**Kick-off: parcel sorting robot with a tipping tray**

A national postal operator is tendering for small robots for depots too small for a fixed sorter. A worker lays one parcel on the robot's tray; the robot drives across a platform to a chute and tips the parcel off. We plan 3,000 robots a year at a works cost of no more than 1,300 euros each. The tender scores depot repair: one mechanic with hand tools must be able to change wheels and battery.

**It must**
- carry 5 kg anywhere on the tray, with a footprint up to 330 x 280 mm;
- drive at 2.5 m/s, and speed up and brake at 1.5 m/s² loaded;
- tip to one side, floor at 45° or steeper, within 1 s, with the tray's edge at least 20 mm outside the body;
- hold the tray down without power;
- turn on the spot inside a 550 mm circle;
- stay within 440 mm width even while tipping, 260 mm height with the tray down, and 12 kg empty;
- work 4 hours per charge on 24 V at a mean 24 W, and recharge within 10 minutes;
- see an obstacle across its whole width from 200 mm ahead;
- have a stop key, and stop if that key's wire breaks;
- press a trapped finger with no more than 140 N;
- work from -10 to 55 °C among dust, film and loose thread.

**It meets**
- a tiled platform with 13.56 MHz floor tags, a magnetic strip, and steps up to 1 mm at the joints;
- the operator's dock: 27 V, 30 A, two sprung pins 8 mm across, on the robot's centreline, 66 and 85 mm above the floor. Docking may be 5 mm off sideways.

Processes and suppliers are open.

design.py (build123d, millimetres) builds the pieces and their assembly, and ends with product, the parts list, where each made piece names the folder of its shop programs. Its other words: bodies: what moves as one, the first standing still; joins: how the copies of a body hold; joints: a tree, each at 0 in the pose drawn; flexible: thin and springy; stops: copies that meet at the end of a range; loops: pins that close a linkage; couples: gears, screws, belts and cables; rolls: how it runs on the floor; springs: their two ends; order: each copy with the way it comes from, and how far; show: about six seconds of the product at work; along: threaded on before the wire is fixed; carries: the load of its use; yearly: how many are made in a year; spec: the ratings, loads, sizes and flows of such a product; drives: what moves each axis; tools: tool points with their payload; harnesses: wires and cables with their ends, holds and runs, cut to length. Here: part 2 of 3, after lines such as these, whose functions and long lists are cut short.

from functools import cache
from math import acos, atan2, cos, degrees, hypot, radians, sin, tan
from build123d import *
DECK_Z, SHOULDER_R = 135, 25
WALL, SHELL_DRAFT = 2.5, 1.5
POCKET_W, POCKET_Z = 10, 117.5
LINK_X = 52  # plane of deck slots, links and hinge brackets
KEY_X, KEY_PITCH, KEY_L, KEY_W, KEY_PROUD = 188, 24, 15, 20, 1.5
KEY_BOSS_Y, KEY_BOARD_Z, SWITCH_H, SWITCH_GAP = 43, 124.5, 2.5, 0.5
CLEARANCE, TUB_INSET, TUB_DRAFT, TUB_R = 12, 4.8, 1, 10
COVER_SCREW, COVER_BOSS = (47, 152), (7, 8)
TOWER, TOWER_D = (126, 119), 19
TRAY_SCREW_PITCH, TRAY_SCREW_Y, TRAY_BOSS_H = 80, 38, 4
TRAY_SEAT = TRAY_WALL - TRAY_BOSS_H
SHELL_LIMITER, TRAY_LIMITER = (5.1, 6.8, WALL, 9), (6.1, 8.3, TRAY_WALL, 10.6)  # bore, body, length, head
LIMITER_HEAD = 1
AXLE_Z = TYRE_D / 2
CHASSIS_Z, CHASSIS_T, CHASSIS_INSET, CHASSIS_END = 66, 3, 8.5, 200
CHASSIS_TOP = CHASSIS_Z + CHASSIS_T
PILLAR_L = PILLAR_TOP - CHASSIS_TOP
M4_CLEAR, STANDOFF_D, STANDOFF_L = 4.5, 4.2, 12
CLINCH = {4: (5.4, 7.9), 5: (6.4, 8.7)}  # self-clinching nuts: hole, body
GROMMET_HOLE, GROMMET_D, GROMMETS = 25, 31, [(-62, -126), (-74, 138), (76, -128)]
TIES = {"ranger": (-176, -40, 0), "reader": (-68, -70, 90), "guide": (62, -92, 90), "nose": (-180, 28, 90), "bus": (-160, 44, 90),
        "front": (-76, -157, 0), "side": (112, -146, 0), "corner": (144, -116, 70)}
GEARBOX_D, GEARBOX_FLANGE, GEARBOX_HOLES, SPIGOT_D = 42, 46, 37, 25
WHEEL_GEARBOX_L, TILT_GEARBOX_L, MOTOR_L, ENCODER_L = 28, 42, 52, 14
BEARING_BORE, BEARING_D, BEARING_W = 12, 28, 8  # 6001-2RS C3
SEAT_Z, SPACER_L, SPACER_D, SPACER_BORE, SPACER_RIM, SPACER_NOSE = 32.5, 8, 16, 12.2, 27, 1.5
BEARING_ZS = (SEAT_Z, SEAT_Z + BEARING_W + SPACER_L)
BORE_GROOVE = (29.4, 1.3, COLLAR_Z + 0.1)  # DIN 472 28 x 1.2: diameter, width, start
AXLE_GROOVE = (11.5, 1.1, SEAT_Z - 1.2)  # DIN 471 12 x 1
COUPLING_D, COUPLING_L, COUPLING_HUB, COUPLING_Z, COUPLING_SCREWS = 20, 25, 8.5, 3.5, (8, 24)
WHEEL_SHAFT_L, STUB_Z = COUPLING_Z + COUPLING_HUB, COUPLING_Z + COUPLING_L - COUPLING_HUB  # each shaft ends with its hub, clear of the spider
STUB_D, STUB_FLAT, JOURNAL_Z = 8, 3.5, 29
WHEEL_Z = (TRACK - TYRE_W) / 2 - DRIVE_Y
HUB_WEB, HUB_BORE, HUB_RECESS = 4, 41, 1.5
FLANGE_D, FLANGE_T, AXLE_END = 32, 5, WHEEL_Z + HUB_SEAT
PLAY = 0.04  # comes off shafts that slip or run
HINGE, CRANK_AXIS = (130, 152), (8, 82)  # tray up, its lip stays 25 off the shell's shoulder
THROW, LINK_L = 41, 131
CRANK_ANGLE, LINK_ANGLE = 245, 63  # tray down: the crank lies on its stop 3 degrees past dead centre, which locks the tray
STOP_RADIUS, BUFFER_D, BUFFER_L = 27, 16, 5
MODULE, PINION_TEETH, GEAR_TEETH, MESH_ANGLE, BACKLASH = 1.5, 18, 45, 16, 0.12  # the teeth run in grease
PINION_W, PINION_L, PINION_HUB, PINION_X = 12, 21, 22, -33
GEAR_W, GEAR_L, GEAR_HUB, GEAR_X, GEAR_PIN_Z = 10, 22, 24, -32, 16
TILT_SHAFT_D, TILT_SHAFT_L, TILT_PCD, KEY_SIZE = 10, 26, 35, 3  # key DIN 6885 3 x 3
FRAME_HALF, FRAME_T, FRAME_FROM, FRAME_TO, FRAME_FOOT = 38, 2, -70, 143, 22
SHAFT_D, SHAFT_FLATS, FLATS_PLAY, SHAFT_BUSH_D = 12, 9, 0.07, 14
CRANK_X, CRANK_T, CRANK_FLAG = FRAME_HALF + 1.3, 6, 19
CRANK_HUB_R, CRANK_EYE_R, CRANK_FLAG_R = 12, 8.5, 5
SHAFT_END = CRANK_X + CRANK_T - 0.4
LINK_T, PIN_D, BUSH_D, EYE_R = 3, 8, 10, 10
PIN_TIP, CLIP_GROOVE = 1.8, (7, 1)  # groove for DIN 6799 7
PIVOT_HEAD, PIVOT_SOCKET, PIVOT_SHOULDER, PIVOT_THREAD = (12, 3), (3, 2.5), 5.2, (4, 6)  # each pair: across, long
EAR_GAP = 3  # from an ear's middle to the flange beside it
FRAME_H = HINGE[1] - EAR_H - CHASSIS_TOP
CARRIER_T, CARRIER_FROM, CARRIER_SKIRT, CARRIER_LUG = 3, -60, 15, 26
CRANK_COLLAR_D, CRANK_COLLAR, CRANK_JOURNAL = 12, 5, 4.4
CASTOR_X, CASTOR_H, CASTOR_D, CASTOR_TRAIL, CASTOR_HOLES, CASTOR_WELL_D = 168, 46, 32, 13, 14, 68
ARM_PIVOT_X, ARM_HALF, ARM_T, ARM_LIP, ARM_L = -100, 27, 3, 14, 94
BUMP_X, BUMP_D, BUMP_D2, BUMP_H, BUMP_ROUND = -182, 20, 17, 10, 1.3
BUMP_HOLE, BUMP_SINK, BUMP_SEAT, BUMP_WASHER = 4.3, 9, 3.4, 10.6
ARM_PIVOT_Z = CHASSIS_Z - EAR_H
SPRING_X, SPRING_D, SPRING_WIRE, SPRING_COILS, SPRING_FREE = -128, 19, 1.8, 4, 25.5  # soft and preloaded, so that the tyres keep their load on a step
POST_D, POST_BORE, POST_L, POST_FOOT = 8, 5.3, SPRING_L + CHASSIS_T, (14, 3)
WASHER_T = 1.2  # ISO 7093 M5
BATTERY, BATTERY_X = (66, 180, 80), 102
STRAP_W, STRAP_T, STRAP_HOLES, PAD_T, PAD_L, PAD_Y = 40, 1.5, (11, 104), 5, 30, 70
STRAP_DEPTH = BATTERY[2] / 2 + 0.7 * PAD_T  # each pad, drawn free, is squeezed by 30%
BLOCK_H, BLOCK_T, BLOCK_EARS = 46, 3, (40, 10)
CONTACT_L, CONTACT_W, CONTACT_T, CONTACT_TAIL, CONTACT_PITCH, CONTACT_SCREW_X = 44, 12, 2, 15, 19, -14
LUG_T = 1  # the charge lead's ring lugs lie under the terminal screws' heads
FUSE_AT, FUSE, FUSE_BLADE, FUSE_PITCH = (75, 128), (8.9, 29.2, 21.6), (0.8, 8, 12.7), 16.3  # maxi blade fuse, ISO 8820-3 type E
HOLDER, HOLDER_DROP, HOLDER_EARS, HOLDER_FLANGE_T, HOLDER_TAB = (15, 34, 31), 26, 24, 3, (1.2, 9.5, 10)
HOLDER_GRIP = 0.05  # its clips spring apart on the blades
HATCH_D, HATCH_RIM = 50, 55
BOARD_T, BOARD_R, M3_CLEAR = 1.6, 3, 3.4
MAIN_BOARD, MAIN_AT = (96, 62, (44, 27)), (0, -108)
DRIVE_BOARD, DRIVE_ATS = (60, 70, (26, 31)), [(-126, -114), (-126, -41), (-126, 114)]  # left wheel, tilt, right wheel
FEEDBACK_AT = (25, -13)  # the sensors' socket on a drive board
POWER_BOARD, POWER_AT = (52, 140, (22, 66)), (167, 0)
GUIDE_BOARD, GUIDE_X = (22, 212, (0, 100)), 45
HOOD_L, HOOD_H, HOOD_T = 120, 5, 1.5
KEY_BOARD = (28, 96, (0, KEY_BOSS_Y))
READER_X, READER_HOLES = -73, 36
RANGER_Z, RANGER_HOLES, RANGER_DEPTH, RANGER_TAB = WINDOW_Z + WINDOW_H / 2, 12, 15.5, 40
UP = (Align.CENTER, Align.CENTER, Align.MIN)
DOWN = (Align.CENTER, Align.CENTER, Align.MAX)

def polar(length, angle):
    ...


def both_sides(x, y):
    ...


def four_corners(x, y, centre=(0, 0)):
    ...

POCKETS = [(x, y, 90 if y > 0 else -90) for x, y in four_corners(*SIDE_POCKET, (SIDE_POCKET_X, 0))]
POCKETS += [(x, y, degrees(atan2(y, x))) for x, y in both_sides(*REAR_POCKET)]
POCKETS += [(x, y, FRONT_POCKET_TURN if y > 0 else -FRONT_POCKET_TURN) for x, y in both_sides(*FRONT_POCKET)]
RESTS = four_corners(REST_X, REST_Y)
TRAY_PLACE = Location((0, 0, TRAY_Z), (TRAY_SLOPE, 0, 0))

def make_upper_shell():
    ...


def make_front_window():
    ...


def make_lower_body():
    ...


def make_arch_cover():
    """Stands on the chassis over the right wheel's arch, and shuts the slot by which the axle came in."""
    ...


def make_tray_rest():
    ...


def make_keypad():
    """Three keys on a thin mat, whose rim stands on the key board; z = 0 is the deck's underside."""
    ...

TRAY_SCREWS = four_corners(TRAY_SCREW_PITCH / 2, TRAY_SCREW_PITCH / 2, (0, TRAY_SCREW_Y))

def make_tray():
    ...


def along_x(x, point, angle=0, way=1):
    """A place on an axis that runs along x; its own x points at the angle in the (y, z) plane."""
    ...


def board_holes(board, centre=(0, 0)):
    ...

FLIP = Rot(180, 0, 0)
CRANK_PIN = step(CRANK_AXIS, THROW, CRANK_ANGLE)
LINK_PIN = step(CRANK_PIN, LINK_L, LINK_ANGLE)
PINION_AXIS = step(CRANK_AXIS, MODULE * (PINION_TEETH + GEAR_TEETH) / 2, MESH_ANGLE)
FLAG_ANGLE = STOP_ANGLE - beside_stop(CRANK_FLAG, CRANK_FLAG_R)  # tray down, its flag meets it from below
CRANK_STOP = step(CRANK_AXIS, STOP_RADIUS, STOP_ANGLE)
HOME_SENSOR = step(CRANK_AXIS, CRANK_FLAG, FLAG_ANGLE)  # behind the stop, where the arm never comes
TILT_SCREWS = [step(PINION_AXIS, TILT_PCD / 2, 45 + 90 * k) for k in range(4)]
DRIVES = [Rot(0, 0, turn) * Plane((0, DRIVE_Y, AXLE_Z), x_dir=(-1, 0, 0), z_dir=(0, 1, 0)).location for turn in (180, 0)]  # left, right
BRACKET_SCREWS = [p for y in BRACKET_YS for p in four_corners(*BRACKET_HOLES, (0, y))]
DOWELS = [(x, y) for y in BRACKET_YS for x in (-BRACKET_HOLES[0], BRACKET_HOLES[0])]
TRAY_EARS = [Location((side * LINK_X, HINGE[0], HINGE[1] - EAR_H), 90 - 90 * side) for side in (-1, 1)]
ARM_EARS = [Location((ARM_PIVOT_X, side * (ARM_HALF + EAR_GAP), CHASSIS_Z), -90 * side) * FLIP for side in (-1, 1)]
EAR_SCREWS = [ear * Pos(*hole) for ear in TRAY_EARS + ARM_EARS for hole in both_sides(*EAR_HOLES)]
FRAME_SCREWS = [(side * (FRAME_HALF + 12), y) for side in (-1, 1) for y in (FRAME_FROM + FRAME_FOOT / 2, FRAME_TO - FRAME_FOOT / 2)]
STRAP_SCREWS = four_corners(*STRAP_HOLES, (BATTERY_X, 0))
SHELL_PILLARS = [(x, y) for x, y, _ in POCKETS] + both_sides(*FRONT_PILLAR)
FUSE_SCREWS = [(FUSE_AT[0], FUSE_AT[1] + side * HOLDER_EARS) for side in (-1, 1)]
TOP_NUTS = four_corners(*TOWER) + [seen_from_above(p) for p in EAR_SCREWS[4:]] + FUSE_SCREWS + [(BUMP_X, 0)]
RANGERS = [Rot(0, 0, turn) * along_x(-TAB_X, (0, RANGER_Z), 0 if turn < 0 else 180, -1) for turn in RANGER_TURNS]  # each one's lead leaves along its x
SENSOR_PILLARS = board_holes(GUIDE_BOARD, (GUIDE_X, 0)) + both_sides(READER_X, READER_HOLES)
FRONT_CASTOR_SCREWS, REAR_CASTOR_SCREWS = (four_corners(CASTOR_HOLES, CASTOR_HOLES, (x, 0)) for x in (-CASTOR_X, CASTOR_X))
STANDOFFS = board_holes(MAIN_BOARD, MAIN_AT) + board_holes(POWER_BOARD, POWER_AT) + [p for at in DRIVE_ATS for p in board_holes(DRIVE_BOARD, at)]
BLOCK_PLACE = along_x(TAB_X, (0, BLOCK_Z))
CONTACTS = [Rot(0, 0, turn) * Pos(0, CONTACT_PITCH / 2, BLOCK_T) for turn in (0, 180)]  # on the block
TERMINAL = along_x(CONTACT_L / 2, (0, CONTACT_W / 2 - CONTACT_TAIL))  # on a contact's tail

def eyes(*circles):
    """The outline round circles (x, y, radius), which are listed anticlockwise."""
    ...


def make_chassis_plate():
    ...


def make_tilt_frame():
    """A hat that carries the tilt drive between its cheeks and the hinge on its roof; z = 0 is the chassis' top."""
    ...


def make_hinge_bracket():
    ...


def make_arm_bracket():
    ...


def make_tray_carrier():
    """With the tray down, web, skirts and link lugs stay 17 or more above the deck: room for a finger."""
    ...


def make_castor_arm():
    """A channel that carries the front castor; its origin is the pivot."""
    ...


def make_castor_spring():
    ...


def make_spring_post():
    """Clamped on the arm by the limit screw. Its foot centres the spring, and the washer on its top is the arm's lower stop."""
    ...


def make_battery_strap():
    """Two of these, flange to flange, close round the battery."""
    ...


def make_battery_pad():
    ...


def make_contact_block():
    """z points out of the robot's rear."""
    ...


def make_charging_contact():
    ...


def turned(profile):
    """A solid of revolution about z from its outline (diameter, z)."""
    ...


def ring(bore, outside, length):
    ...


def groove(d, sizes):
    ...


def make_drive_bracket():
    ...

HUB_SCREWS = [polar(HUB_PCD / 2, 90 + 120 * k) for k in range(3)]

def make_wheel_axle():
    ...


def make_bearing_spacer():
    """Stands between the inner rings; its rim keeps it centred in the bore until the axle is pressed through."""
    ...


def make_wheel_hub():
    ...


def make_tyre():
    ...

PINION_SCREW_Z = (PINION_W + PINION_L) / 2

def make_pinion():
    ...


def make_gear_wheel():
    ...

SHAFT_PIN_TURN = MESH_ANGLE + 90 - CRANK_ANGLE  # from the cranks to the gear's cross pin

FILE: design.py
def make_crank_shaft():
    with BuildPart() as shaft:
        Cylinder((SHAFT_D - PLAY) / 2, 2 * SHAFT_END)
        chamfer(shaft.edges().filter_by(GeomType.CIRCLE), 0.5)
        with Locations(Location(), FLIP):
            with Locations((0, 0, CRANK_X)), GridLocations(0, SHAFT_FLATS - FLATS_PLAY + 4, 1, 2):
                Box(SHAFT_D, 4, CRANK_T, align=UP, mode=Mode.SUBTRACT)
            with Locations((0, 0, SHAFT_END)):
                Hole(2.5, 10)
                Hole(2.1, 13)
        with Locations(Plane((0, 0, GEAR_X + GEAR_PIN_Z), z_dir=polar(1, SHAFT_PIN_TURN))):
            Hole(2)
    return shaft.part


def crank_hole():
    with BuildSketch() as hole:
        Circle(SHAFT_D / 2)
        Rectangle(2 * SHAFT_D, SHAFT_FLATS, mode=Mode.INTERSECT)
    return hole.sketch


def make_crank():
    """Its short lobe is the home sensor's flag."""
    with BuildPart() as crank:
        with BuildSketch() as outline:
            add([eyes((0, 0, CRANK_HUB_R), lobe) for lobe in ((THROW, 0, CRANK_EYE_R), (*polar(CRANK_FLAG, FLAG_ANGLE - CRANK_ANGLE), CRANK_FLAG_R))])
            fillet(outline.vertices().sort_by_distance(polar(CRANK_HUB_R, 70))[0], 4)
        extrude(amount=CRANK_T)
        extrude(crank_hole(), CRANK_T, mode=Mode.SUBTRACT)
        with Locations((THROW, 0)):
            Hole(PIN_D / 2)
    return crank.part


def pin_end(start):
    """A pin's outline from its clip groove to its tip."""
    d, end = PIN_D - PLAY, start + CLIP_GROOVE[1] + PIN_TIP
    return [*groove(d, (*CLIP_GROOVE, start)), (d, end - 0.5), (d - 1, end), (0, end)]


CRANK_PIN_SEAT = PIN_D + 0.04  # pressed into the crank


def make_crank_pin():
    seat, collar, start = CRANK_PIN_SEAT, CRANK_COLLAR_D, 0.2 - CRANK_T
    return turned([(0, start), (seat - 0.6, start), (seat, start + 0.8), (seat, 0), (collar, 0), (collar, CRANK_COLLAR), (PIN_D - PLAY, CRANK_COLLAR),
                   *pin_end(CRANK_COLLAR + CRANK_JOURNAL)])


def pivot_outline(tail, shoulder):
    """A pivot screw's outline with these diameters; z = 0 is the face that its shoulder seats on."""
    (head, height), length = PIVOT_HEAD, PIVOT_THREAD[1]
    top = PIVOT_SHOULDER + height
    return [(0, -length), (tail, -length), (tail, 0), (shoulder - 0.6, 0), (shoulder, 0.3), (shoulder, PIVOT_SHOULDER),
            (head, PIVOT_SHOULDER), (head, top - 0.5), (head - 1, top), (0, top)]


def make_pivot_screw():
    """Drawn tight into a clinch nut, with thread lock, so that only the bush turns on it."""
    return socket_screw(pivot_outline(PIVOT_THREAD[0], PIN_D - PLAY), *PIVOT_SOCKET)


def make_crank_buffer():
    """Sits on a pivot screw, whose head stops the crank once the buffer has given 2."""
    return ring(PIN_D, BUFFER_D, BUFFER_L)


def make_lift_link():
    with BuildPart() as link:
        with BuildSketch() as outline:
            Rectangle(LINK_L, 14, align=(Align.MIN, Align.CENTER))
            with Locations((0, 0), (LINK_L, 0)):
                Circle(EYE_R)
            fillet([v for v in outline.vertices() if abs(v.Y) > 1], 12)
        extrude(amount=LINK_T)
        Hole(BUSH_D / 2)
        with Locations((LINK_L, 0)):
            Hole(CLINCH[4][0] / 2)
    return link.part


# ---------------------------------------------------------------- boards

def bare_board(board, hole):
    with BuildPart() as bare:
        with BuildSketch():
            RectangleRounded(*board[:2], BOARD_R)
        extrude(amount=BOARD_T)
        with Locations(*board_holes(board)):
            Hole(hole / 2)
    return bare.part


def make_main_board():
    return bare_board(MAIN_BOARD, M3_CLEAR)


def make_drive_board():
    return bare_board(DRIVE_BOARD, M3_CLEAR)


def make_power_board():
    return bare_board(POWER_BOARD, M3_CLEAR)


def make_guide_board():
    return bare_board(GUIDE_BOARD, M4_CLEAR)


def hood_section():
    with BuildSketch() as section:
        Rectangle(GUIDE_BOARD[0], HOOD_H, align=(Align.CENTER, Align.MIN))
        fillet(section.vertices().group_by(Axis.Y)[-1], HOOD_T)
        Rectangle(GUIDE_BOARD[0] - 2 * HOOD_T, HOOD_H - HOOD_T, align=(Align.CENTER, Align.MIN), mode=Mode.SUBTRACT)
    return section.sketch


def make_guide_hood():
    """Sealed onto the guide board with silicone; it sheds what falls through the rear deck slot."""
    with BuildPart() as hood:
        extrude(hood_section(), HOOD_L / 2, both=True)
    return hood.part


def make_key_board():
    return bare_board(KEY_BOARD, M3_CLEAR)


# ---------------------------------------------------------------- bought parts

def hexagon(flats, start, length, mode=Mode.ADD):
    with BuildSketch(Plane.XY.offset(start)) as outline:
        RegularPolygon(flats / 2, 6, major_radius=False)
    extrude(outline.sketch, length, mode=mode)


def shank(d, length):
    return [(0, -length), (0.78 * d, -length), (d, 0.12 * d - length), (d, 0)]


@cache
def button_screw(d, length):
    """ISO 7380."""
    head, height = 1.9 * d, 0.55 * d
    with BuildPart() as screw:
        with BuildSketch(Plane.XZ):
            with BuildLine():
                Polyline((0.42 * d, height), (0, height), *[(across / 2, z) for across, z in shank(d, length)], (head / 2, 0), (head / 2, 0.08 * d))
                RadiusArc((0.42 * d, height), (head / 2, 0.08 * d), 1.1 * d)
            make_face()
        revolve(axis=Axis.Z)
        hexagon((d + 1) / 2, height, -0.33 * d, Mode.SUBTRACT)
    return screw.part


def socket_screw(profile, flats, depth):
    with BuildPart() as screw:
        add(turned(profile))
        hexagon(flats, profile[-1][1], -depth, Mode.SUBTRACT)
    return screw.part


def make_gearbox_screw():
    return socket_screw([*shank(4, 12), (7, 0), (7, 3.6), (6.3, 4), (0, 4)], 3, 2.2)


def make_set_screw():
    return socket_screw([*shank(4, 6), (0, 0)], 2, 2)


def make_bump_foot():
    washer = make_bump_washer()
    with BuildPart() as foot:
        Cone(BUMP_D2 / 2, BUMP_D / 2, BUMP_H, align=DOWN)
        fillet(foot.edges().group_by(Axis.Z)[0], BUMP_ROUND)
        with Locations((0, 0, -BUMP_SEAT)):
            Cylinder(BUMP_SINK / 2, BUMP_H, align=DOWN, mode=Mode.SUBTRACT)
        Hole(BUMP_HOLE / 2)
        add(washer, mode=Mode.SUBTRACT)
    return foot.part


def make_bump_washer():
    """Moulded into the rubber."""
    return turned(groove(BUMP_WASHER, (BUMP_HOLE, 1, -BUMP_SEAT)))


@cache
def limiter(d, body, length, head):
    """Its head lies on the plastic at z = 0, and its knurled body is pressed in toward -z."""
    return turned([(d, -length), (body, -length), (body, 0), (head, 0), (head, LIMITER_HEAD), (d, LIMITER_HEAD)])


def make_fuse_holder():
    """z = 0 is the chassis' underside. The fuse goes in from below, and the leads go on the tabs above."""
    with BuildPart() as holder:
        with BuildSketch(Plane.XY.offset(-HOLDER_DROP)):
            RectangleRounded(*HOLDER[:2], 2)
        extrude(amount=HOLDER[2])
        with BuildSketch():
            SlotCenterToCenter(2 * HOLDER_EARS, 12, rotation=90)
            with Locations(*both_sides(0, HOLDER_EARS)):
                Circle(M4_CLEAR / 2, mode=Mode.SUBTRACT)
        extrude(amount=-HOLDER_FLANGE_T)
        with GridLocations(0, FUSE_PITCH, 1, 2):
            with Locations((0, 0, HOLDER[2] - HOLDER_DROP)):
                Box(*HOLDER_TAB, align=UP)
            with Locations((0, 0, -HOLDER_DROP)):
                Box(FUSE_BLADE[0] - HOLDER_GRIP, *FUSE_BLADE[1:], align=UP, mode=Mode.SUBTRACT)
    return holder.part


def make_main_fuse():
    with BuildPart() as fuse:
        Box(*FUSE, align=DOWN)
        fillet(fuse.edges().filter_by(Axis.Z), 1.5)
        with GridLocations(0, FUSE_PITCH, 1, 2):
            Box(*FUSE_BLADE, align=UP)
    return fuse.part


def make_fuse_cap():
    return turned([(0, -1.5), (HATCH_RIM - 2, -1.5), *groove(HATCH_RIM, (HATCH_D, WALL, 0)), (HATCH_D - 1, WALL + 2), (HATCH_D - 5, WALL + 2), (HATCH_D - 5, 0), (0, 0)])


@cache
def tapping_screw(length, countersunk=False):
    """2.9 across, with a cross recess."""
    head = [(2.9, -1.35), (5.6, 0), (0, 0)] if countersunk else [(2.9, 0), (5.5, 0), (5.5, 1.4), (3.6, 2.4), (0, 2.4)]
    with BuildPart() as screw:
        add(turned([(0, -length), (0.6, -length), (2.9, 2.3 - length), *head]))
        with Locations((0, 0, head[-1][1])), PolarLocations(0, 2, 0, 180):
            Box(2.8, 0.7, 1.1, align=DOWN, mode=Mode.SUBTRACT)
    return screw.part


@cache
def clinch_nut(d):
    hole, body = CLINCH[d]
    return turned([(d, -0.9), (hole, -0.9), (hole, 0), (body, 0), (body, 2), (d, 2)])


@cache
def pillar(length):
    with BuildPart() as post:
        hexagon(7, 0, length)
        with Locations((0, 0, 0), (0, 0, length)):
            Hole(2, 9.5)
    return post.part


@cache
def flanged_bush(d, outside, length, flange):
    return turned([(d, 1 - length), (outside - 0.6, 1 - length), (outside, 1.5 - length), (outside, 0), (flange, 0), (flange, 1), (d, 1)])


def make_dowel():
    return turned([(0, 0), (3.2, 0), (4, 0.4), (4, 9.6), (3.2, 10), (0, 10)])


def open_ring(bore, outside, thickness, gap):
    with BuildPart() as clip:
        add(ring(bore, outside, thickness))
        Box(outside, gap, thickness, align=(Align.MIN, Align.CENTER, Align.MIN), mode=Mode.SUBTRACT)
    return clip.part


def make_grommet():
    return turned([(20, -2), (GROMMET_HOLE, -2), *groove(GROMMET_D, (GROMMET_HOLE, CHASSIS_T, 0)), (GROMMET_HOLE, CHASSIS_T + 2), (20, CHASSIS_T + 2), (19, CHASSIS_T + 1), (19, -1)])


def gearbox_case(length, shaft):
    return turned([(0, -length), (GEARBOX_D - 1, -length), (GEARBOX_D, 0.5 - length), (GEARBOX_D, 0), (SPIGOT_D - PLAY, 0), (SPIGOT_D - PLAY, 1.7), (SPIGOT_D - 0.6, 2),
                   (shaft + 0.05, 2), (shaft + 0.05, -16), (0, -16)])


def make_wheel_gearbox():
    with BuildPart() as gearbox:
        with BuildSketch():
            RectangleRounded(GEARBOX_FLANGE, GEARBOX_FLANGE, 4)
            Circle(SPIGOT_D / 2, mode=Mode.SUBTRACT)
            with GridLocations(GEARBOX_HOLES, GEARBOX_HOLES, 2, 2):
                Circle(M4_CLEAR / 2, mode=Mode.SUBTRACT)
        extrude(amount=-5)
        add(gearbox_case(WHEEL_GEARBOX_L, STUB_D))
    return gearbox.part


def make_wheel_gearbox_shaft():
    with BuildPart() as shaft:
        with Locations((0, 0, WHEEL_SHAFT_L)):
            Cylinder((STUB_D - 0.02) / 2, WHEEL_SHAFT_L + 15, align=DOWN)
        with Locations((0, -STUB_FLAT - 1, 3)):
            Box(STUB_D, 2, 15, align=UP, mode=Mode.SUBTRACT)
    return shaft.part


def make_tilt_gearbox():
    with BuildPart() as gearbox:
        add(gearbox_case(TILT_GEARBOX_L, TILT_SHAFT_D))
        with PolarLocations(TILT_PCD / 2, 4, 45):
            Hole(2, 8)
    return gearbox.part


def make_key():
    """As it lies in the tilt gearbox's shaft."""
    with BuildPart() as key:
        with BuildSketch(Plane.YZ.offset(TILT_SHAFT_D / 2 - 1.8)):
            with Locations((0, TILT_SHAFT_L - 11)):
                SlotOverall(18, KEY_SIZE, rotation=90)
        extrude(amount=KEY_SIZE)
    return key.part


def make_tilt_gearbox_shaft():
    with BuildPart() as shaft:
        with Locations((0, 0, TILT_SHAFT_L)):
            Cylinder((TILT_SHAFT_D - 0.02) / 2, TILT_SHAFT_L + 15.8, align=DOWN)
        chamfer(shaft.edges().group_by(Axis.Z)[-1], 0.5)
        add(make_key(), mode=Mode.SUBTRACT)
    return shaft.part


LEAD_BOX = (GEARBOX_D / 2 + 3.5, 18 - MOTOR_L)  # where a motor's leads leave it, toward its gearbox


def make_motor():
    with BuildPart() as motor:
        Cylinder(GEARBOX_D / 2, MOTOR_L, align=DOWN)
        chamfer(motor.edges().filter_by(GeomType.CIRCLE), 0.5)
        with Locations((LEAD_BOX[0] - 1.5, 0, LEAD_BOX[1])):
            Box(10, 12, 16, align=DOWN)
    return motor.part


def make_encoder():
    with BuildPart() as encoder:
        Cylinder(GEARBOX_D / 2 - 2, ENCODER_L, align=DOWN)
        fillet(encoder.edges().group_by(Axis.Z)[0], 2)
    return encoder.part


def make_coupling():  # two hubs and their spider as one solid
    with BuildPart() as coupling:
        end, jaws = COUPLING_Z + COUPLING_L, STUB_Z - WHEEL_SHAFT_L
        add(turned([(STUB_D, COUPLING_Z), (COUPLING_D, COUPLING_Z), *groove(COUPLING_D, (COUPLING_D - 1, jaws, WHEEL_SHAFT_L)), (COUPLING_D, end), (STUB_D, end),
                    *reversed(groove(STUB_D, (6, jaws - 2, WHEEL_SHAFT_L + 1)))]))
        with Locations(*[Location((0, -COUPLING_D / 2, z), (90, 0, 0)) for z in COUPLING_SCREWS]):
            Hole(2, COUPLING_D / 2)
    return coupling.part


CASTOR_AXLE = Location((CASTOR_TRAIL, 0, CASTOR_D / 2 - CASTOR_H), (90, 0, 0))


def make_castor_plate():
    with BuildPart() as plate:
        with BuildSketch():
            RectangleRounded(2 * CASTOR_HOLES + 10, 2 * CASTOR_HOLES + 10, 4)
            with Locations(*four_corners(CASTOR_HOLES, CASTOR_HOLES)):
                Circle(M4_CLEAR / 2, mode=Mode.SUBTRACT)
        extrude(amount=-2)
        add(turned([(0, -11.5), (10, -11.5), (10, -10.1), (7, -10.1), (7, -5), (26, -5), (22, -2), (0, -2)]))  # ball race and king pin
    return plate.part


def make_castor_fork():
    with BuildPart() as fork:
        extrude(Plane.XZ * eyes((-10, -8, 0), (CASTOR_TRAIL, CASTOR_D / 2 - CASTOR_H, 5), (12, -8, 0)), 10, both=True)
        with Locations((0, 0, -10)):
            Box(60, 16.4, CASTOR_H, align=DOWN, mode=Mode.SUBTRACT)
        add(turned([(0, -10), (28, -10), (28, -7), (26, -5.05), (0, -5.05)]))
        Cylinder(3.55, 22, mode=Mode.SUBTRACT)
        with Locations(CASTOR_AXLE):
            Cylinder(2.5, 20.2)
    return fork.part


def make_castor_wheel():
    with BuildPart() as wheel:
        Cylinder(CASTOR_D / 2, 14)
        fillet(wheel.edges().filter_by(GeomType.CIRCLE), 3)
        Cylinder(6, 16.2)
        Hole(2.55)
    return wheel.part


def make_battery():
    with BuildPart() as battery:
        Box(*BATTERY)
        fillet(battery.edges(), 4)
    return battery.part


def make_tag_reader():
    with BuildPart() as reader:
        with BuildSketch():
            RectangleRounded(26, 2 * READER_HOLES + 12, 4)
        extrude(amount=-3)
        with BuildSketch():
            RectangleRounded(26, 2 * READER_HOLES - 14, 3)
        extrude(amount=8)
        with Locations(*both_sides(0, READER_HOLES)):
            Hole(M4_CLEAR / 2)
    return reader.part


def make_ranger():
    with BuildPart() as ranger:
        with BuildSketch():
            RectangleRounded(2 * RANGER_HOLES + 12, 18, 3)
        extrude(amount=10)
        with BuildSketch():  # the hood round sender and receiver ends 1 behind the pane, which keeps its glare out
            RectangleRounded(14, 8, 2)
        extrude(amount=RANGER_DEPTH)
        with GridLocations(2 * RANGER_HOLES, 0, 2, 1):
            Hole(2, 7)
    return ranger.part


def make_home_sensor():
    return turned([(0, -26), (4, -26), (4, -22), (5, -22), (5, 0), (0, 0)])


def make_lock_nut():
    with BuildPart() as nut:
        hexagon(7, 0, 3.2)
        Cylinder(3.2, 5, align=UP)
        Hole(2)
    return nut.part


def make_sensor_nut():
    with BuildPart() as nut:
        hexagon(7, 0, 2.5)
        Hole(2.5)
    return nut.part


# ---------------------------------------------------------------- assembly

def upright(points, z):
    return [Pos(x, y, z) for x, y in points]


def hanging(points, z):
    return [Pos(x, y, z) * FLIP for x, y in points]


WHEEL_MOTORS = [DRIVES[0] * Rot(0, 0, 180), DRIVES[1]]  # the leads of both leave toward the front
TILT_MOTOR = along_x(-FRAME_HALF, PINION_AXIS, 180)
MOTORS = [place * Pos(0, 0, -WHEEL_GEARBOX_L) for place in WHEEL_MOTORS] + [TILT_MOTOR * Pos(0, 0, -TILT_GEARBOX_L)]
PINION_TURN = MESH_ANGLE - 180 / PINION_TEETH  # a gap faces the gear wheel
CRANKS = [along_x(side * CRANK_X, CRANK_AXIS, CRANK_ANGLE, side) for side in (-1, 1)]
LINKS = [along_x(side * LINK_X, CRANK_PIN, LINK_ANGLE, side) for side in (-1, 1)]
PIVOTS = [along_x(side * (LINK_X + LINK_T / 2), pin, 0, side) for pin in (HINGE, LINK_PIN) for side in (-1, 1)]  # where the pivot screws seat
PIVOTS += [Location((ARM_PIVOT_X, side * ARM_HALF, ARM_PIVOT_Z), (-90 * side, 0, 0)) for side in (-1, 1)]
STOP_PLACE = along_x(FRAME_HALF, CRANK_STOP)
POST_PLACE = Pos(SPRING_X, 0, CASTOR_H + ARM_T)
CASTORS = [Pos(x, 0, CASTOR_H) for x in (-CASTOR_X, CASTOR_X)]
BUMP_PLACE, FUSE_PLACE = Pos(BUMP_X, 0, CHASSIS_Z), Pos(*FUSE_AT, CHASSIS_Z)
BATTERY_PLACE = Pos(BATTERY_X, 0, CHASSIS_TOP + STRAP_T)
BOARD_Z, SENSOR_Z = CHASSIS_Z + STANDOFF_L, CHASSIS_Z - PILLAR_L
BLOCK_SCREWS = [BLOCK_PLACE * Pos(side * BLOCK_EARS[0], BLOCK_EARS[1]) for side in (-1, 1)]
TERMINALS = [BLOCK_PLACE * place * TERMINAL for place in CONTACTS]

if __name__ == "__main__":
    rest, ear, strap, pad, contact = make_tray_rest(), make_hinge_bracket(), make_battery_strap(), make_battery_pad(), make_charging_contact()
    bracket, axle, spacer, hub, tyre = make_drive_bracket(), make_wheel_axle(), make_bearing_spacer(), make_wheel_hub(), make_tyre()
    crank, crank_pin, link, pivot, drive_board = make_crank(), make_crank_pin(), make_lift_link(), make_pivot_screw(), make_drive_board()
    arm_ear, bush, arch_cover, ranger = make_arm_bracket(), flanged_bush(PIN_D, BUSH_D, 4, 15), make_arch_cover(), make_ranger()
    gearbox, gearbox_shaft, motor, encoder, coupling = make_wheel_gearbox(), make_wheel_gearbox_shaft(), make_motor(), make_encoder(), make_coupling()
    castor_plate, castor_fork, castor_wheel = make_castor_plate(), make_castor_fork(), make_castor_wheel()
    gearbox_screw, set_screw, dowel, grommet = make_gearbox_screw(), make_set_screw(), make_dowel(), make_grommet()
    inner_ring, outer_ring = ring(BEARING_BORE, 17.1, BEARING_W), ring(17.2, BEARING_D, BEARING_W)
    bore_clip, axle_clip, e_clip = open_ring(24, BORE_GROOVE[0], 1.2, 7), open_ring(AXLE_GROOVE[0], 15.7, 1, 2), open_ring(CLIP_GROOVE[0], 14, 0.9, 5.8)
    standoff, washer, lock_nut = ring(3, STANDOFF_D, STANDOFF_L), ring(5.3, 15, WASHER_T), make_lock_nut()
    assembly = Compound(children=[
        Pos(0, 0, CHASSIS_Z) * make_chassis_plate(),  # Chassis plate-1
        *[place * clinch_nut(4) for place in hanging(STRAP_SCREWS, CHASSIS_Z)],  # Chassis nut
        *[place * clinch_nut(4) for place in upright(TOP_NUTS, CHASSIS_TOP)],  # Chassis nut
        *[place * Pos(0, 0, -CHASSIS_T) * FLIP * clinch_nut(4) for place in BLOCK_SCREWS],  # Chassis nut
        *[place * standoff for place in upright(STANDOFFS, CHASSIS_Z)],  # Board standoff
        *[place * grommet for place in upright(GROMMETS, CHASSIS_Z)],  # Grommet
        *[place * pillar(PILLAR_L) for place in upright(SHELL_PILLARS, CHASSIS_TOP) + hanging(SENSOR_PILLARS, CHASSIS_Z)],  # Pillar
        *[place * button_screw(4, 10) for place in hanging(SHELL_PILLARS, CHASSIS_Z) + upright(SENSOR_PILLARS + REAR_CASTOR_SCREWS, CHASSIS_TOP)],  # Pillar screw

        Location() * make_lower_body(),  # Lower body-1
        *[place * limiter(*SHELL_LIMITER) for place in hanging(four_corners(*TOWER), CHASSIS_Z - WALL)],  # Body limiter
        *[place * button_screw(4, 10) for place in hanging(four_corners(*TOWER), CHASSIS_Z - WALL - LIMITER_HEAD)],  # Body screw
        Pos(*FUSE_AT, CLEARANCE) * make_fuse_cap(),  # Fuse cap-1
        *[Rot(0, 0, turn) * arch_cover for turn in (180, 0)],  # Arch cover
        *[place * tapping_screw(9.5) for place in hanging(four_corners(*COVER_SCREW), CHASSIS_Z)],  # Arch cover screw
        Location() * make_upper_shell(),  # Upper shell-1
        *[place * limiter(*SHELL_LIMITER) for place in hanging(SHELL_PILLARS[:len(POCKETS)], POCKET_Z - WALL)],  # Shell limiter
        *[place * button_screw(4, 10) for place in upright(SHELL_PILLARS[:len(POCKETS)], POCKET_Z)],  # Shell screw
        Location() * make_front_window(),  # Front window-1
        *[place * rest for place in upright(RESTS, DECK_Z)],  # Tray rest
        *[place * tapping_screw(13) for place in upright(RESTS, DECK_Z + 4)],  # Rest screw
        Pos(KEY_X, 0, DECK_Z - WALL) * make_keypad(),  # Keypad-1
        Pos(KEY_X, 0, KEY_BOARD_Z - BOARD_T) * make_key_board(),  # Key board-1
        *[place * tapping_screw(9.5) for place in hanging(both_sides(KEY_X, KEY_BOSS_Y), KEY_BOARD_Z - BOARD_T)],  # Key board screw

        *[place * bracket for place in DRIVES],  # Drive bracket
        *[place * dowel for place in upright(DOWELS, CHASSIS_TOP - 10)],  # Dowel
        *[place * button_screw(4, 10) for place in upright(BRACKET_SCREWS, CHASSIS_TOP)],  # Drive screw
        *[place * Pos(0, 0, z) * outer_ring for place in DRIVES for z in BEARING_ZS],  # Bearing outer ring
        *[place * Pos(0, 0, z) * inner_ring for place in DRIVES for z in BEARING_ZS],  # Bearing inner ring
        *[place * Pos(0, 0, SEAT_Z + BEARING_W) * spacer for place in DRIVES],  # Bearing spacer
        *[place * Pos(0, 0, BORE_GROOVE[2]) * bore_clip for place in DRIVES],  # Bore circlip
        *[place * axle for place in DRIVES],  # Wheel axle
        *[place * Pos(0, 0, AXLE_GROOVE[2] + 0.1) * axle_clip for place in DRIVES],  # Axle circlip
        *[place * coupling for place in DRIVES],  # Coupling

        *[place * Location((0, -STUB_FLAT - 6, z), (90, 0, 0)) * set_screw for place in DRIVES for z in COUPLING_SCREWS],  # Coupling set screw
        *[place * gearbox for place in WHEEL_MOTORS],  # Wheel gearbox
        *[place * gearbox_shaft for place in DRIVES],  # Wheel gearbox shaft
        *[place * motor for place in MOTORS[:2]],  # Wheel motor
        *[place * Pos(0, 0, -MOTOR_L) * encoder for place in MOTORS[:2]],  # Wheel encoder
        *[place * screw * gearbox_screw for place in DRIVES for screw in hanging(four_corners(GEARBOX_HOLES / 2, GEARBOX_HOLES / 2), -5)],  # Gearbox screw
        *[place * Pos(0, 0, WHEEL_Z) * hub for place in DRIVES],  # Wheel hub
        *[place * Pos(0, 0, WHEEL_Z) * tyre for place in DRIVES],  # Tyre
        *[place * screw * button_screw(4, 8) for place in DRIVES for screw in upright(HUB_SCREWS, AXLE_END + HUB_WEB)],  # Hub screw

        Pos(0, 0, CHASSIS_TOP) * make_tilt_frame(),  # Tilt frame-1
        *[place * button_screw(4, 10) for place in hanging(FRAME_SCREWS, CHASSIS_Z)],  # Frame screw
        *[place * Pos(0, 0, -FRAME_T) * FLIP * clinch_nut(4) for place in EAR_SCREWS[:4]],  # Frame nut
        *[place * clinch_nut(4) for place in upright(FRAME_SCREWS, CHASSIS_TOP + FRAME_T)],  # Frame nut
        *[along_x(side * FRAME_HALF, CRANK_AXIS, 0, side) * flanged_bush(SHAFT_D, SHAFT_BUSH_D, 5, 20) for side in (-1, 1)],  # Shaft bush
        TILT_MOTOR * make_tilt_gearbox(),  # Tilt gearbox-1
        along_x(-FRAME_HALF, PINION_AXIS, PINION_TURN) * make_tilt_gearbox_shaft(),  # Tilt gearbox shaft-1
        MOTORS[2] * motor,  # Tilt motor-1
        MOTORS[2] * Pos(0, 0, -MOTOR_L) * encoder,  # Tilt encoder-1
        *[along_x(FRAME_T - FRAME_HALF, point) * button_screw(4, 8) for point in TILT_SCREWS],  # Tilt gearbox screw
        along_x(-FRAME_HALF, PINION_AXIS, PINION_TURN) * make_key(),  # Key-1
        along_x(PINION_X, PINION_AXIS, PINION_TURN) * make_pinion(),  # Pinion-1
        along_x(PINION_X, PINION_AXIS, PINION_TURN) * Location((0, TILT_SHAFT_D / 2 + 6, PINION_SCREW_Z), (-90, 0, 0)) * set_screw,  # Pinion set screw-1
        along_x(GEAR_X, CRANK_AXIS, MESH_ANGLE) * make_gear_wheel(),  # Gear wheel-1
        along_x(GEAR_X, CRANK_AXIS, MESH_ANGLE) * Location((0, GEAR_HUB / 2, GEAR_PIN_Z), (90, 0, 0)) * open_ring(2.4, 4, GEAR_HUB, 0.5),  # Spring pin-1
        along_x(0, CRANK_AXIS, CRANK_ANGLE) * make_crank_shaft(),  # Crank shaft-1
        *[place * crank for place in CRANKS],  # Crank
        *[place * Pos(0, 0, CRANK_T) * washer for place in CRANKS],  # Crank washer
        *[place * Pos(0, 0, CRANK_T + WASHER_T) * button_screw(5, 10) for place in CRANKS],  # Crank screw
        *[place * Pos(THROW, 0, CRANK_T) * crank_pin for place in CRANKS],  # Crank pin
        *[place * Pos(THROW, 0, CRANK_T + CRANK_COLLAR + CRANK_JOURNAL) * Rot(0, 0, 180) * e_clip for place in CRANKS],  # Crank clip
        *[place * Pos(0, 0, -LINK_T / 2) * link for place in LINKS],  # Lift link
        *[place * ear for place in TRAY_EARS],  # Hinge bracket
        *[place * arm_ear for place in ARM_EARS],  # Arm bracket
        *[place * Pos(0, 0, LINK_T) * button_screw(4, 10) for place in EAR_SCREWS],  # Hinge screw
        *[place * Pos(0, 0, EAR_GAP - LINK_T / 2) * FLIP * bush for place in PIVOTS],  # Pivot bush
        *[place * Pos(0, 0, LINK_T / 2) * bush for place in LINKS],  # Pivot bush
        *[place * pivot for place in PIVOTS + [STOP_PLACE]],  # Pivot screw
        *[place * Pos(0, 0, -LINK_T) * FLIP * clinch_nut(4) for place in PIVOTS],  # Pivot nut
        STOP_PLACE * Pos(0, 0, -FRAME_T) * FLIP * clinch_nut(4),  # Stop nut-1
        STOP_PLACE * make_crank_buffer(),  # Crank buffer-1
        along_x(CRANK_X - 0.9, HOME_SENSOR) * make_home_sensor(),  # Home sensor-1
        along_x(FRAME_HALF - FRAME_T, HOME_SENSOR, 0, -1) * make_sensor_nut(),  # Sensor nut-1
        TRAY_PLACE * make_tray_carrier(),  # Tray carrier-1
        *[TRAY_PLACE * place * clinch_nut(5) for place in hanging(TRAY_SCREWS, -TRAY_BOSS_H - CARRIER_T)],  # Carrier nut
        TRAY_PLACE * make_tray(),  # Tray-1
        *[TRAY_PLACE * place * limiter(*TRAY_LIMITER) for place in upright(TRAY_SCREWS, TRAY_SEAT)],  # Tray limiter
        *[TRAY_PLACE * place * button_screw(5, 10) for place in upright(TRAY_SCREWS, TRAY_SEAT + LIMITER_HEAD)],  # Tray screw

        *[place * castor_plate for place in CASTORS],  # Castor plate
        *[place * castor_fork for place in CASTORS],  # Castor fork
        *[place * CASTOR_AXLE * castor_wheel for place in CASTORS],  # Castor wheel
        *[place * button_screw(4, 8) for place in hanging(FRONT_CASTOR_SCREWS + REAR_CASTOR_SCREWS, CASTOR_H - 2)],  # Castor screw
        *[place * pillar(CHASSIS_Z - CASTOR_H) for place in upright(REAR_CASTOR_SCREWS, CASTOR_H)],  # Castor pillar
        Pos(ARM_PIVOT_X, 0, ARM_PIVOT_Z) * make_castor_arm(),  # Castor arm-1
        *[place * clinch_nut(4) for place in upright(FRONT_CASTOR_SCREWS, CASTOR_H + ARM_T)],  # Arm nut
        Pos(SPRING_X, 0, CASTOR_H) * FLIP * clinch_nut(5),  # Limit nut-1
        POST_PLACE * make_spring_post(),  # Spring post-1
        POST_PLACE * Pos(0, 0, POST_L) * washer,  # Limit washer-1
        POST_PLACE * Pos(0, 0, POST_L + WASHER_T) * button_screw(5, 30),  # Limit screw-1
        POST_PLACE * make_castor_spring(),  # Castor spring-1
        BUMP_PLACE * make_bump_foot(),  # Bump stop-1
        BUMP_PLACE * make_bump_washer(),  # Bump stop washer-1
        BUMP_PLACE * Pos(0, 0, -BUMP_SEAT) * FLIP * button_screw(4, 10),  # Bump stop screw-1

        BATTERY_PLACE * make_battery(),  # Battery-1
        *[BATTERY_PLACE * turn * strap for turn in (FLIP, Location())],  # Battery strap
        *[BATTERY_PLACE * turn * Pos(0, y, (STRAP_DEPTH + BATTERY[2] / 2 - PAD_T) / 2) * pad for turn in (FLIP, Location()) for y in (-PAD_Y, PAD_Y)],  # Battery pad
        *[place * button_screw(4, 10) for place in upright(STRAP_SCREWS, CHASSIS_TOP + 2 * STRAP_T)],  # Strap screw
        FUSE_PLACE * make_fuse_holder(),  # Fuse holder-1
        *[place * button_screw(4, 10) for place in hanging(FUSE_SCREWS, CHASSIS_Z - HOLDER_FLANGE_T)],  # Holder screw
        FUSE_PLACE * Pos(0, 0, -HOLDER_DROP) * make_main_fuse(),  # Main fuse-1
        BLOCK_PLACE * make_contact_block(),  # Contact block-1
        *[place * Pos(0, 0, BLOCK_T) * button_screw(4, 10) for place in BLOCK_SCREWS],  # Block screw
        *[BLOCK_PLACE * place * contact for place in CONTACTS],  # Charging contact
        *[BLOCK_PLACE * place * Pos(CONTACT_SCREW_X, 0, CONTACT_T) * tapping_screw(9.5, True) for place in CONTACTS],  # Contact screw
        *[place * Pos(0, 0, LUG_T) * button_screw(4, 10) for place in TERMINALS],  # Terminal screw
        *[place * Pos(0, 0, -CONTACT_T) * FLIP * lock_nut for place in TERMINALS],  # Terminal nut

        Pos(*MAIN_AT, BOARD_Z) * make_main_board(),  # Main board-1
        Pos(*POWER_AT, BOARD_Z) * make_power_board(),  # Power board-1
        *[place * drive_board for place in upright(DRIVE_ATS, BOARD_Z)],  # Drive board
        *[place * button_screw(3, 6) for place in upright(STANDOFFS, BOARD_Z + BOARD_T)],  # Board screw
        Pos(GUIDE_X, 0, SENSOR_Z - BOARD_T) * make_guide_board(),  # Guide board-1
        Location((GUIDE_X, 0, SENSOR_Z), (90, 0, 0)) * make_guide_hood(),  # Guide hood-1
        Pos(READER_X, 0, SENSOR_Z) * make_tag_reader(),  # Tag reader-1
        *[place * button_screw(4, 8) for place in hanging(SENSOR_PILLARS[:2], SENSOR_Z - BOARD_T) + hanging(SENSOR_PILLARS[2:], SENSOR_Z - 3)],  # Sensor screw
        *[place * ranger for place in RANGERS],  # Ranger
        *[place * Pos(x, 0, -CHASSIS_T) * FLIP * button_screw(4, 8) for place in RANGERS for x in (-RANGER_HOLES, RANGER_HOLES)],  # Ranger screw
    ])


# ---------------------------------------------------------------- wiring

ABOVE, BELOW, FRONT, REAR, LEFT, RIGHT = [0, 0, 1], [0, 0, -1], [-1, 0, 0], [1, 0, 0], [0, -1, 0], [0, 1, 0]

# The plugs' nets, from pin 1 on
SUPPLY_PINS = ["+24V", "GND"]
FEEDS = ["+24V_LEFT", "+24V_TILT", "+24V_RIGHT"]  # each with its return on the next pin
BUS_PINS = ["CANH", "CANL", "RELEASE"]
THERMISTOR_PINS = ["PACK_TEMP", "GND"]
PHASE_PINS = ["PHASE_U", "PHASE_V", "PHASE_W"]
FEEDBACK_PINS = ["+5V", "GND", "HALL_U", "HALL_V", "HALL_W", "ENC_A", "ENC_B", "GND"]  # the last takes the screen
SERIAL_PINS = ["+5V", "GND", "SENSOR_TX", "SENSOR_RX"]
CONTROL_PINS = ["+24V_LOGIC", "GND", "DRIVE_COIL", "CHARGE_COIL", "BAT_SENSE", "DOCK_SENSE", "CHARGE_AMPS", "PACK_TEMP"]
KEY_PINS = ["+3V3", "GND", "KEY_POWER", "KEY_RUN", "KEY_STOP", "LAMP_RUN", "LAMP_STOP"]
GUIDE_PINS = ["+3V3", "GND", "SDA", "GND", "SCL"]
HOME_PINS = ["+24V_ON", "GND", "HOME"]
COLOURS = ["red", "black", "yellow", "green", "blue", "white", "brown", "grey"]


def socket(board, ref):
    return {"board": board, "ref": ref}


def lead(on, at, out):
    return {"on": on, "by": "lead", "at": list(at), "out": list(out)}


def tie(name, d, below=False):
    """Round a bundle of that diameter, on the chassis."""
    x, y, turn = TIES[name]
    return {name: {"tie": "Chassis plate-1", "at": [x, y, CHASSIS_Z - d / 2 if below else CHASSIS_TOP + d / 2], "along": [*polar(1, turn), 0]}}


def fork(at, along):
    return {"at": list(at), "along": list(along)}


def cable(kind, d, start, end, nets, amps):
    return {"kind": kind, "d": d, "from": start, "to": end, "cores": [[net, str(k), str(k), COLOURS[k - 1], amps] for k, net in enumerate(nets, 1)]}


def wires(start, end, nets, size, amps):
    return [[net, f"{start}.{k}", f"{end}.{k}", f"{size} {COLOURS[k - 1]}", amps] for k, net in enumerate(nets, 1)]


def bus_cable(start, end):
    return cable("3x0.25 cable with a twisted pair", 3.8, start, end, BUS_PINS, 0.06)


def feed(k, end):
    return [[f"{FEEDS[k]}>{SUPPLY_PINS[0]}", f"rail.{2 * k + 1}", f"{end}.1", "AWG18 silicone red", 3.3], ["GND", f"rail.{2 * k + 2}", f"{end}.2", "AWG18 silicone black", 3.3]]


def motor_harness(name, motor, place, board, holds, runs):
    return {"name": name, "after": WIRED_AFTER, "holds": holds, "runs": runs,
            "ends": {"motor": lead(motor, (place * Pos(LEAD_BOX[0], 0, LEAD_BOX[1])).position, Plane(place).z_dir),
                     "phases": socket(board, "J3"), "feedback": socket(board, "J4")},
            "wires": [[net, f"motor.{net[-1]}", f"phases.{k}", f"AWG20 silicone {COLOURS[k + 1]}", 3.3] for k, net in enumerate(PHASE_PINS, 1)],
            "cables": [cable("8x0.05 screened cable", 3.6, "motor", "feedback", FEEDBACK_PINS, 0.06)]}


def arch(start, end, z):
    """Points of a half circle that stands on two places at that height."""
    middle, half = (Vector(start) + Vector(end)) / 2, (Vector(start) - Vector(end)) / 2
    return [list(middle + half * cos(radians(angle)) + (0, 0, z + half.length * sin(radians(angle)))) for angle in range(20, 180, 20)]


def wheel_harness(name, k, side, board, trunk, phases, feedback):
    x, y = GROMMETS[k - 1]
    bow = arch((x + 6, y), Vector(DRIVE_ATS[1 + side]) + FEEDBACK_AT, 89)
    holds = {"case": {"tie": f"Wheel motor-{k}", "at": [-LEAD_BOX[0], side * 58, AXLE_Z], "along": [0, side, 0]}, "split": fork((x + 6, y, 84), ABOVE)}
    return motor_harness(name, f"Wheel motor-{k}", MOTORS[k - 1], board, holds,
                         [{"via": ["motor", 20, "case", trunk, [-36, side * 84, AXLE_Z], [x + 6, y - side * 14, AXLE_Z + 5], [x + 3, y, CHASSIS_TOP], "split"], "cover": "braid"},
                          ["split", phases, "phases"], {"via": ["split", feedback, *bow, "feedback"], "dressed": True}])


def bus_harness(name, start, end, holds, run):
    return {"name": name, "after": WIRED_AFTER, "ends": {"out": socket(start, "J2"), "in": socket(end, "J6")}, "holds": holds, "runs": [run], "cables": [bus_cable("out", "in")]}


def sensor_harness(name, sensor, board, nets, holds, run):
    return {"name": name, "after": WIRED_AFTER, "ends": {"sensor": sensor, "board": board}, "holds": holds, "runs": [run],
            "cables": [cable(f"{len(nets)}x0.08 cable", 3, "sensor", "board", nets, 0.1)]}


def ranger_harness(name, k, holds, run):
    place = RANGERS[k - 1]
    return sensor_harness(name, lead(f"Ranger-{k}", (place * Pos(RANGER_HOLES + 6, 0, 5)).position, Plane(place).x_dir), socket(f"Drive board-{k}", "J5"), SERIAL_PINS, holds, run)


def pack_lead(z):
    return lead("Battery-1", (BATTERY_X + 25, BATTERY[1] / 2, z), RIGHT)


def fuse_tab(side):
    top = CHASSIS_Z - HOLDER_DROP + HOLDER[2]
    return {"on": "Fuse holder-1", "by": "spade 9.5", "mm2": 8, "at": [FUSE_AT[0], FUSE_AT[1] + side * FUSE_PITCH / 2, top + 0.5], "out": ABOVE}


def heavy(net, start, end):
    return [net, start, end, "8 mm2 silicone " + ("black" if net == "GND" else "red"), 30]


def heavy_pair(plus, minus, net):
    return [heavy(net, plus, "board.2"), heavy("GND", minus, "board.1")]


WIRED_AFTER = "Strap screw-1"
DRIVE_NAMES, LOOM_D = ("left", "tilt", "right"), 9.4

# Rails
#   Battery, 24 V: fuse lead, 40 A main fuse, battery lead, power board. Pulled from below, that fuse cuts the pack off.
#   Dock, 27 V 30 A: contacts, charge lead, 50 A relay, shunt, battery lead. It has no other way into the pack.
#     Both leads are 8 mm2 silicone on XT90 plugs (45 A); the lugs are JIS C 2805 R8-4. The main board reads the shunt and the pack's thermistor.
#   Drives, 24 V 10 A and 20 A at the peak: precharge from the battery's side and 35 A relay on the power board, then a 7.5 A fuse and a pair in the loom for each drive board.
#   Logic, 24 V 1 A: from battery or dock, each by its fuse and diode, then the loom to the main board. Main and drive boards make their own 5 V and 3.3 V.
# Motors and sensors
#   Each motor, 3.3 A and 6.6 A at the peak, has its own drive board (8 A); its lead carries phases, Hall sensors and encoder.
#   Brakes: a relay on each drive board shorts the windings, unless RELEASE (24 V 60 mA, main board, by the bus leads) and the board's controller hold it open.
#   Rangers: each on the serial port of the drive board behind it. Tag reader, guide board and home sensor: main board, each by its lead.
#   Keys and both relays' coils: main board, by the loom. The power key switches that board on.
#   Stop: the key, or a break in its loop, clears two latches that only the run key sets. One drops the drive relay and the other RELEASE, at once
#     and each by its own transistor; all windings are shorted, and nothing is driven. So it is 50 ms after the controller's heartbeat ends,
#     which it gives for 0.5 s after the run key, while the drives power up with their brakes on, and then only while all three answer on the bus.
HARNESSES = [
    {"name": "Fuse lead", "after": WIRED_AFTER, "ends": {"pack": pack_lead(102), "fuse": fuse_tab(-1)},
     "runs": [["pack", 81, [104, 116, 103], "fuse"]], "wires": [heavy("PACK", "pack.1", "fuse.1")]},
    {"name": "Battery lead", "after": WIRED_AFTER,
     "ends": {"pack": pack_lead(94), "fuse": fuse_tab(1), "board": socket("Power board-1", "J1")},
     "holds": {"split": fork((148, 121, 90), (1, 0, -0.3))},
     "runs": [["pack", 40, "split"], ["fuse", 94, [100, 134, 104], "split"], ["split", 39, "board"]], "wires": heavy_pair("fuse.1", "pack.2", "BAT")},
    {"name": "Thermistor lead", "after": WIRED_AFTER,
     "ends": {"pack": lead("Battery-1", (BATTERY_X + BATTERY[0] / 2, 72, 102), REAR), "board": socket("Power board-1", "J5")},
     "runs": [["pack", 44, [148, 64, 104], "board"]], "wires": wires("pack", "board", THERMISTOR_PINS, "AWG26", 0.01)},
    {"name": "Charge lead", "after": WIRED_AFTER,
     "ends": {"board": socket("Power board-1", "J2"),
              **{name: {"on": f"Charging contact-{k + 1}", "by": "ring M4", "mm2": 8, "at": list(place.position), "out": ABOVE, "row": list(Plane(place).z_dir), "after": f"Terminal screw-{k + 1}"}
                 for k, (name, place) in enumerate(zip(("plus", "minus"), TERMINALS))}},
     "holds": {"split": fork((198, -56, 108), RIGHT)},
     "runs": [["board", 130, [176, -108, 92], [194, -92, 102], "split"], ["split", 100, [200, 0, 114], "plus"], ["split", 53, [200, -29, 99], "minus"]],
     "wires": heavy_pair("plus.1", "minus.1", "DOCK")},
    {"name": "Loom", "after": WIRED_AFTER,
     "ends": {"rail": socket("Power board-1", "J3"), "relays": socket("Power board-1", "J4"), "keys": socket("Key board-1", "J1"),
              "control": socket("Main board-1", "J1"), "can": socket("Main board-1", "J2"), "panel": socket("Main board-1", "J3"), "chain": socket("Drive board-1", "J6"),
              **{name: socket(board, "J1") for name, board in zip(DRIVE_NAMES, ("Drive board-1", "Drive board-2", "Drive board-3"))}},
     "holds": {"rear": fork((148, -74, 98), (-0.1, -1, -0.6)), **tie("corner", LOOM_D), **tie("side", LOOM_D), "main": fork((58, -149, 96), (-1, 0.1, 0.4)),
               "bus": fork((-38, -151, 92), (-1, -0.2, -0.5)), **tie("front", LOOM_D), "first": fork((-122, -150, 102), (-1, 0.4, 0.8)), "second": fork((-163, -92, 116), RIGHT), **tie("nose", 5)},
     "runs": [["rail", 100, [147, -20, 114], "rear"], ["relays", 35, "rear"],
              {"via": ["keys", 235, [156, -16, 120], [158, 40, 116], [172, 46, 110], [170, -20, 108], [156, -56, 110], "rear"], "cover": "braid"},  # a loop that lets the shell come off
              {"via": ["rear", 52, "corner", 49, "side", 65, "main", 105, "bus", 45, "front", 59, "first", 85, [-155, -128, 118], "second",
                       140, [-170, -36, 108], "nose", 108, [-164, 80, 106], "right"], "cover": "braid"},
              ["main", 50, [44, -128, 104], "control"], ["main", 50, [34, -140, 103], "panel"], ["can", 58, [-38, -124, 106], [-24, -138, 104], "bus"],
              ["first", 42, "left"], ["first", 68, [-138, -146, 118], [-149, -128, 116], "chain"], ["second", 49, "tilt"]],
     "wires": [wire for k, name in enumerate(DRIVE_NAMES) for wire in feed(k, name)] +
     wires("relays", "control", CONTROL_PINS, "AWG26", 0.3) + wires("keys", "panel", KEY_PINS, "AWG26", 0.02),
     "cables": [bus_cable("can", "chain")]},
    bus_harness("Short bus lead", "Drive board-1", "Drive board-2", {}, ["out", 95, [-150, -76, 118], "in"]),
    bus_harness("Long bus lead", "Drive board-2", "Drive board-3", tie("bus", 4), ["out", 115, [-156, -10, 114], "bus", 110, [-156, 94, 112], "in"]),
    wheel_harness("Left motor lead", 1, -1, "Drive board-1", 115, 74, 77),
    wheel_harness("Right motor lead", 2, 1, "Drive board-3", 130, 60, 81),
    motor_harness("Tilt motor lead", "Tilt motor-1", MOTORS[2], "Drive board-2", {"split": fork((-84, -2, 104), (0, -1, 0.3))},
                  [{"via": ["motor", 50, [-102, 26.5, 96], [-93, 20, 98], [-86, 10, 101], "split"], "cover": "braid", "dressed": True}, ["split", 46, "phases"], ["split", 76, "feedback"]]),
    ranger_harness("Left ranger lead", 1, {}, ["sensor", 82, [-176, -106, 104], "board"]),
    ranger_harness("Middle ranger lead", 2, tie("ranger", 3.2), ["sensor", 75, [-203, -40, 88], "ranger", 86, [-160, -22, 92], [-150, -13, 104], "board"]),
    ranger_harness("Right ranger lead", 3, {}, ["sensor", 92, [-174, 116, 108], "board"]),
    sensor_harness("Reader lead", lead("Tag reader-1", (READER_X + 13, -20, SENSOR_Z + 4), REAR), socket("Main board-1", "J5"), SERIAL_PINS, tie("reader", 3.2, True),
                   ["sensor", 85, [-46, -34, 34], "reader", 125, [-66, -104, 55], [-65, -121, CHASSIS_TOP], [-54, -112, 103], "board"]),
    sensor_harness("Guide lead", socket("Guide board-1", "J1"), socket("Main board-1", "J4"), GUIDE_PINS, tie("guide", 3.2, True),
                   ["sensor", 49, "guide", 135, [68, -114, 60], [*GROMMETS[2], CHASSIS_TOP], [72, -128, 92], [56, -110, 108], "board"]),
    sensor_harness("Home lead", lead("Home sensor-1", (CRANK_X - 26.9, *HOME_SENSOR), FRONT), socket("Main board-1", "J6"), HOME_PINS,
                   {"roof": {"tie": "Tilt frame-1", "at": [0, FRAME_FROM + FRAME_FOOT, CHASSIS_TOP + FRAME_H - FRAME_T - 1.6], "along": LEFT}},
                   ["sensor", 100, [-3, 14, 98], "roof", 53, "board"]),
]


# ---------------------------------------------------------------- product

def copies(name, last, first=1):
    return [f"{name}-{k}" for k in range(first, last + 1)]


def made(name, material, finish, *threads):
    return {name: {"folder": name.lower().replace(" ", "_"), "material": material, "finish": finish, **({"threads": list(threads)} if threads else {})}}


def unit(name, material, finish, grams, *threads):
    return {"bought": name, "material": material, "finish": finish, "grams": grams, **({"threads": list(threads)} if threads else {})}


def thread(d, pitch, start, end, male=False):
    return {"male": male, "d": d, "pitch": pitch, "from": list(start), "to": list(end)}


def hinge(name, on, moves, at, axis, **more):
    return {"name": name, "type": "hinge", "on": on, "moves": moves, "at": list(at), "axis": list(axis), **more}


def put(names, way=None, travel=30, **more):
    return {"put": [names] if isinstance(names, str) else names, **({"from": list(way), "travel": travel} if way else {}), **more}


def group(name, *steps):
    return {"group": name, "steps": list(steps)}


def pillar_threads(length):
    return thread(4, 0.7, (0, 0, 0), (0, 0, 9.5)), thread(4, 0.7, (0, 0, length), (0, 0, length - 9.5))


def wheel_body(k):
    return [f"{name}-{k}" for name in ("Wheel axle", "Wheel hub", "Tyre", "Bearing spacer", "Axle circlip", "Coupling", "Wheel gearbox shaft")] + \
        copies("Bearing inner ring", 2 * k, 2 * k - 1) + copies("Coupling set screw", 2 * k, 2 * k - 1) + copies("Hub screw", 3 * k, 3 * k - 2)


def drive_steps(k, side, out, inward):
    """A wheel drive is built aside, and goes under the chassis."""
    return [
        group(f"{side} gearmotor", put([f"Wheel {part}-{k}" for part in ("gearbox", "gearbox shaft", "motor", "encoder")]),
              put(f"Coupling-{k}", out), put(f"Coupling set screw-{2 * k - 1}", BELOW)),
        group(f"{side} drive", put(f"Drive bracket-{k}"), put(copies("Dowel", 2 * k, 2 * k - 1), ABOVE),
              put([f"Bearing outer ring-{2 * k - 1}", f"Bearing inner ring-{2 * k - 1}"], out, 40), put(f"Bearing spacer-{k}", out),
              put([f"Bearing outer ring-{2 * k}", f"Bearing inner ring-{2 * k}"], out), put(f"Bore circlip-{k}", out),
              put(f"Wheel axle-{k}", out, 60), put(f"Axle circlip-{k}", inward, 45), put(f"@{side} gearmotor", inward, 45),
              put(copies("Gearbox screw", 4 * k, 4 * k - 3), inward, 110), put(f"Coupling set screw-{2 * k}", BELOW)),
        put(f"@{side} drive", BELOW, 60), put(copies("Drive screw", 4 * k, 4 * k - 3), ABOVE)]


def wheel_steps(k, side, out):  # the tyre is vulcanised onto its hub in the mould, not pushed on
    return [group(f"{side} wheel", put(f"Wheel hub-{k}"), put(f"Tyre-{k}", out)), put(f"@{side} wheel", out, 40), put(copies("Hub screw", 3 * k, 3 * k - 2), out)]


def crank_steps(k, out, inward):
    way = [[15 * out[0], 0, 0], [0, 0, -130]]
    return [group(f"crank {k}", put(f"Crank-{k}"), put(f"Crank pin-{k}", out)), put(f"@crank {k}", path=way),
            put(f"Crank washer-{k}", path=way), put(f"Crank screw-{k}", path=way),
            group(f"link {k}", put(f"Lift link-{k}"), put(f"Pivot bush-{k + 6}", out), put(f"Pivot nut-{k + 2}", inward)), put(f"@link {k}", path=[way[0], [0, -60, 0]]),
            put(f"Crank clip-{k}", (0, *polar(1, CRANK_ANGLE))),
            group(f"hinge {k}", put(f"Hinge bracket-{k}"), put(f"Pivot nut-{k}", inward)), put(f"@hinge {k}", ABOVE)]


WHEEL_GEARMOTOR = "brushless servo gear motor 42 mm, 24 V, 60 W, 3000 rpm, planetary gearbox 5:1, 0.85 N m, Hall sensors, encoder 1000 lines"
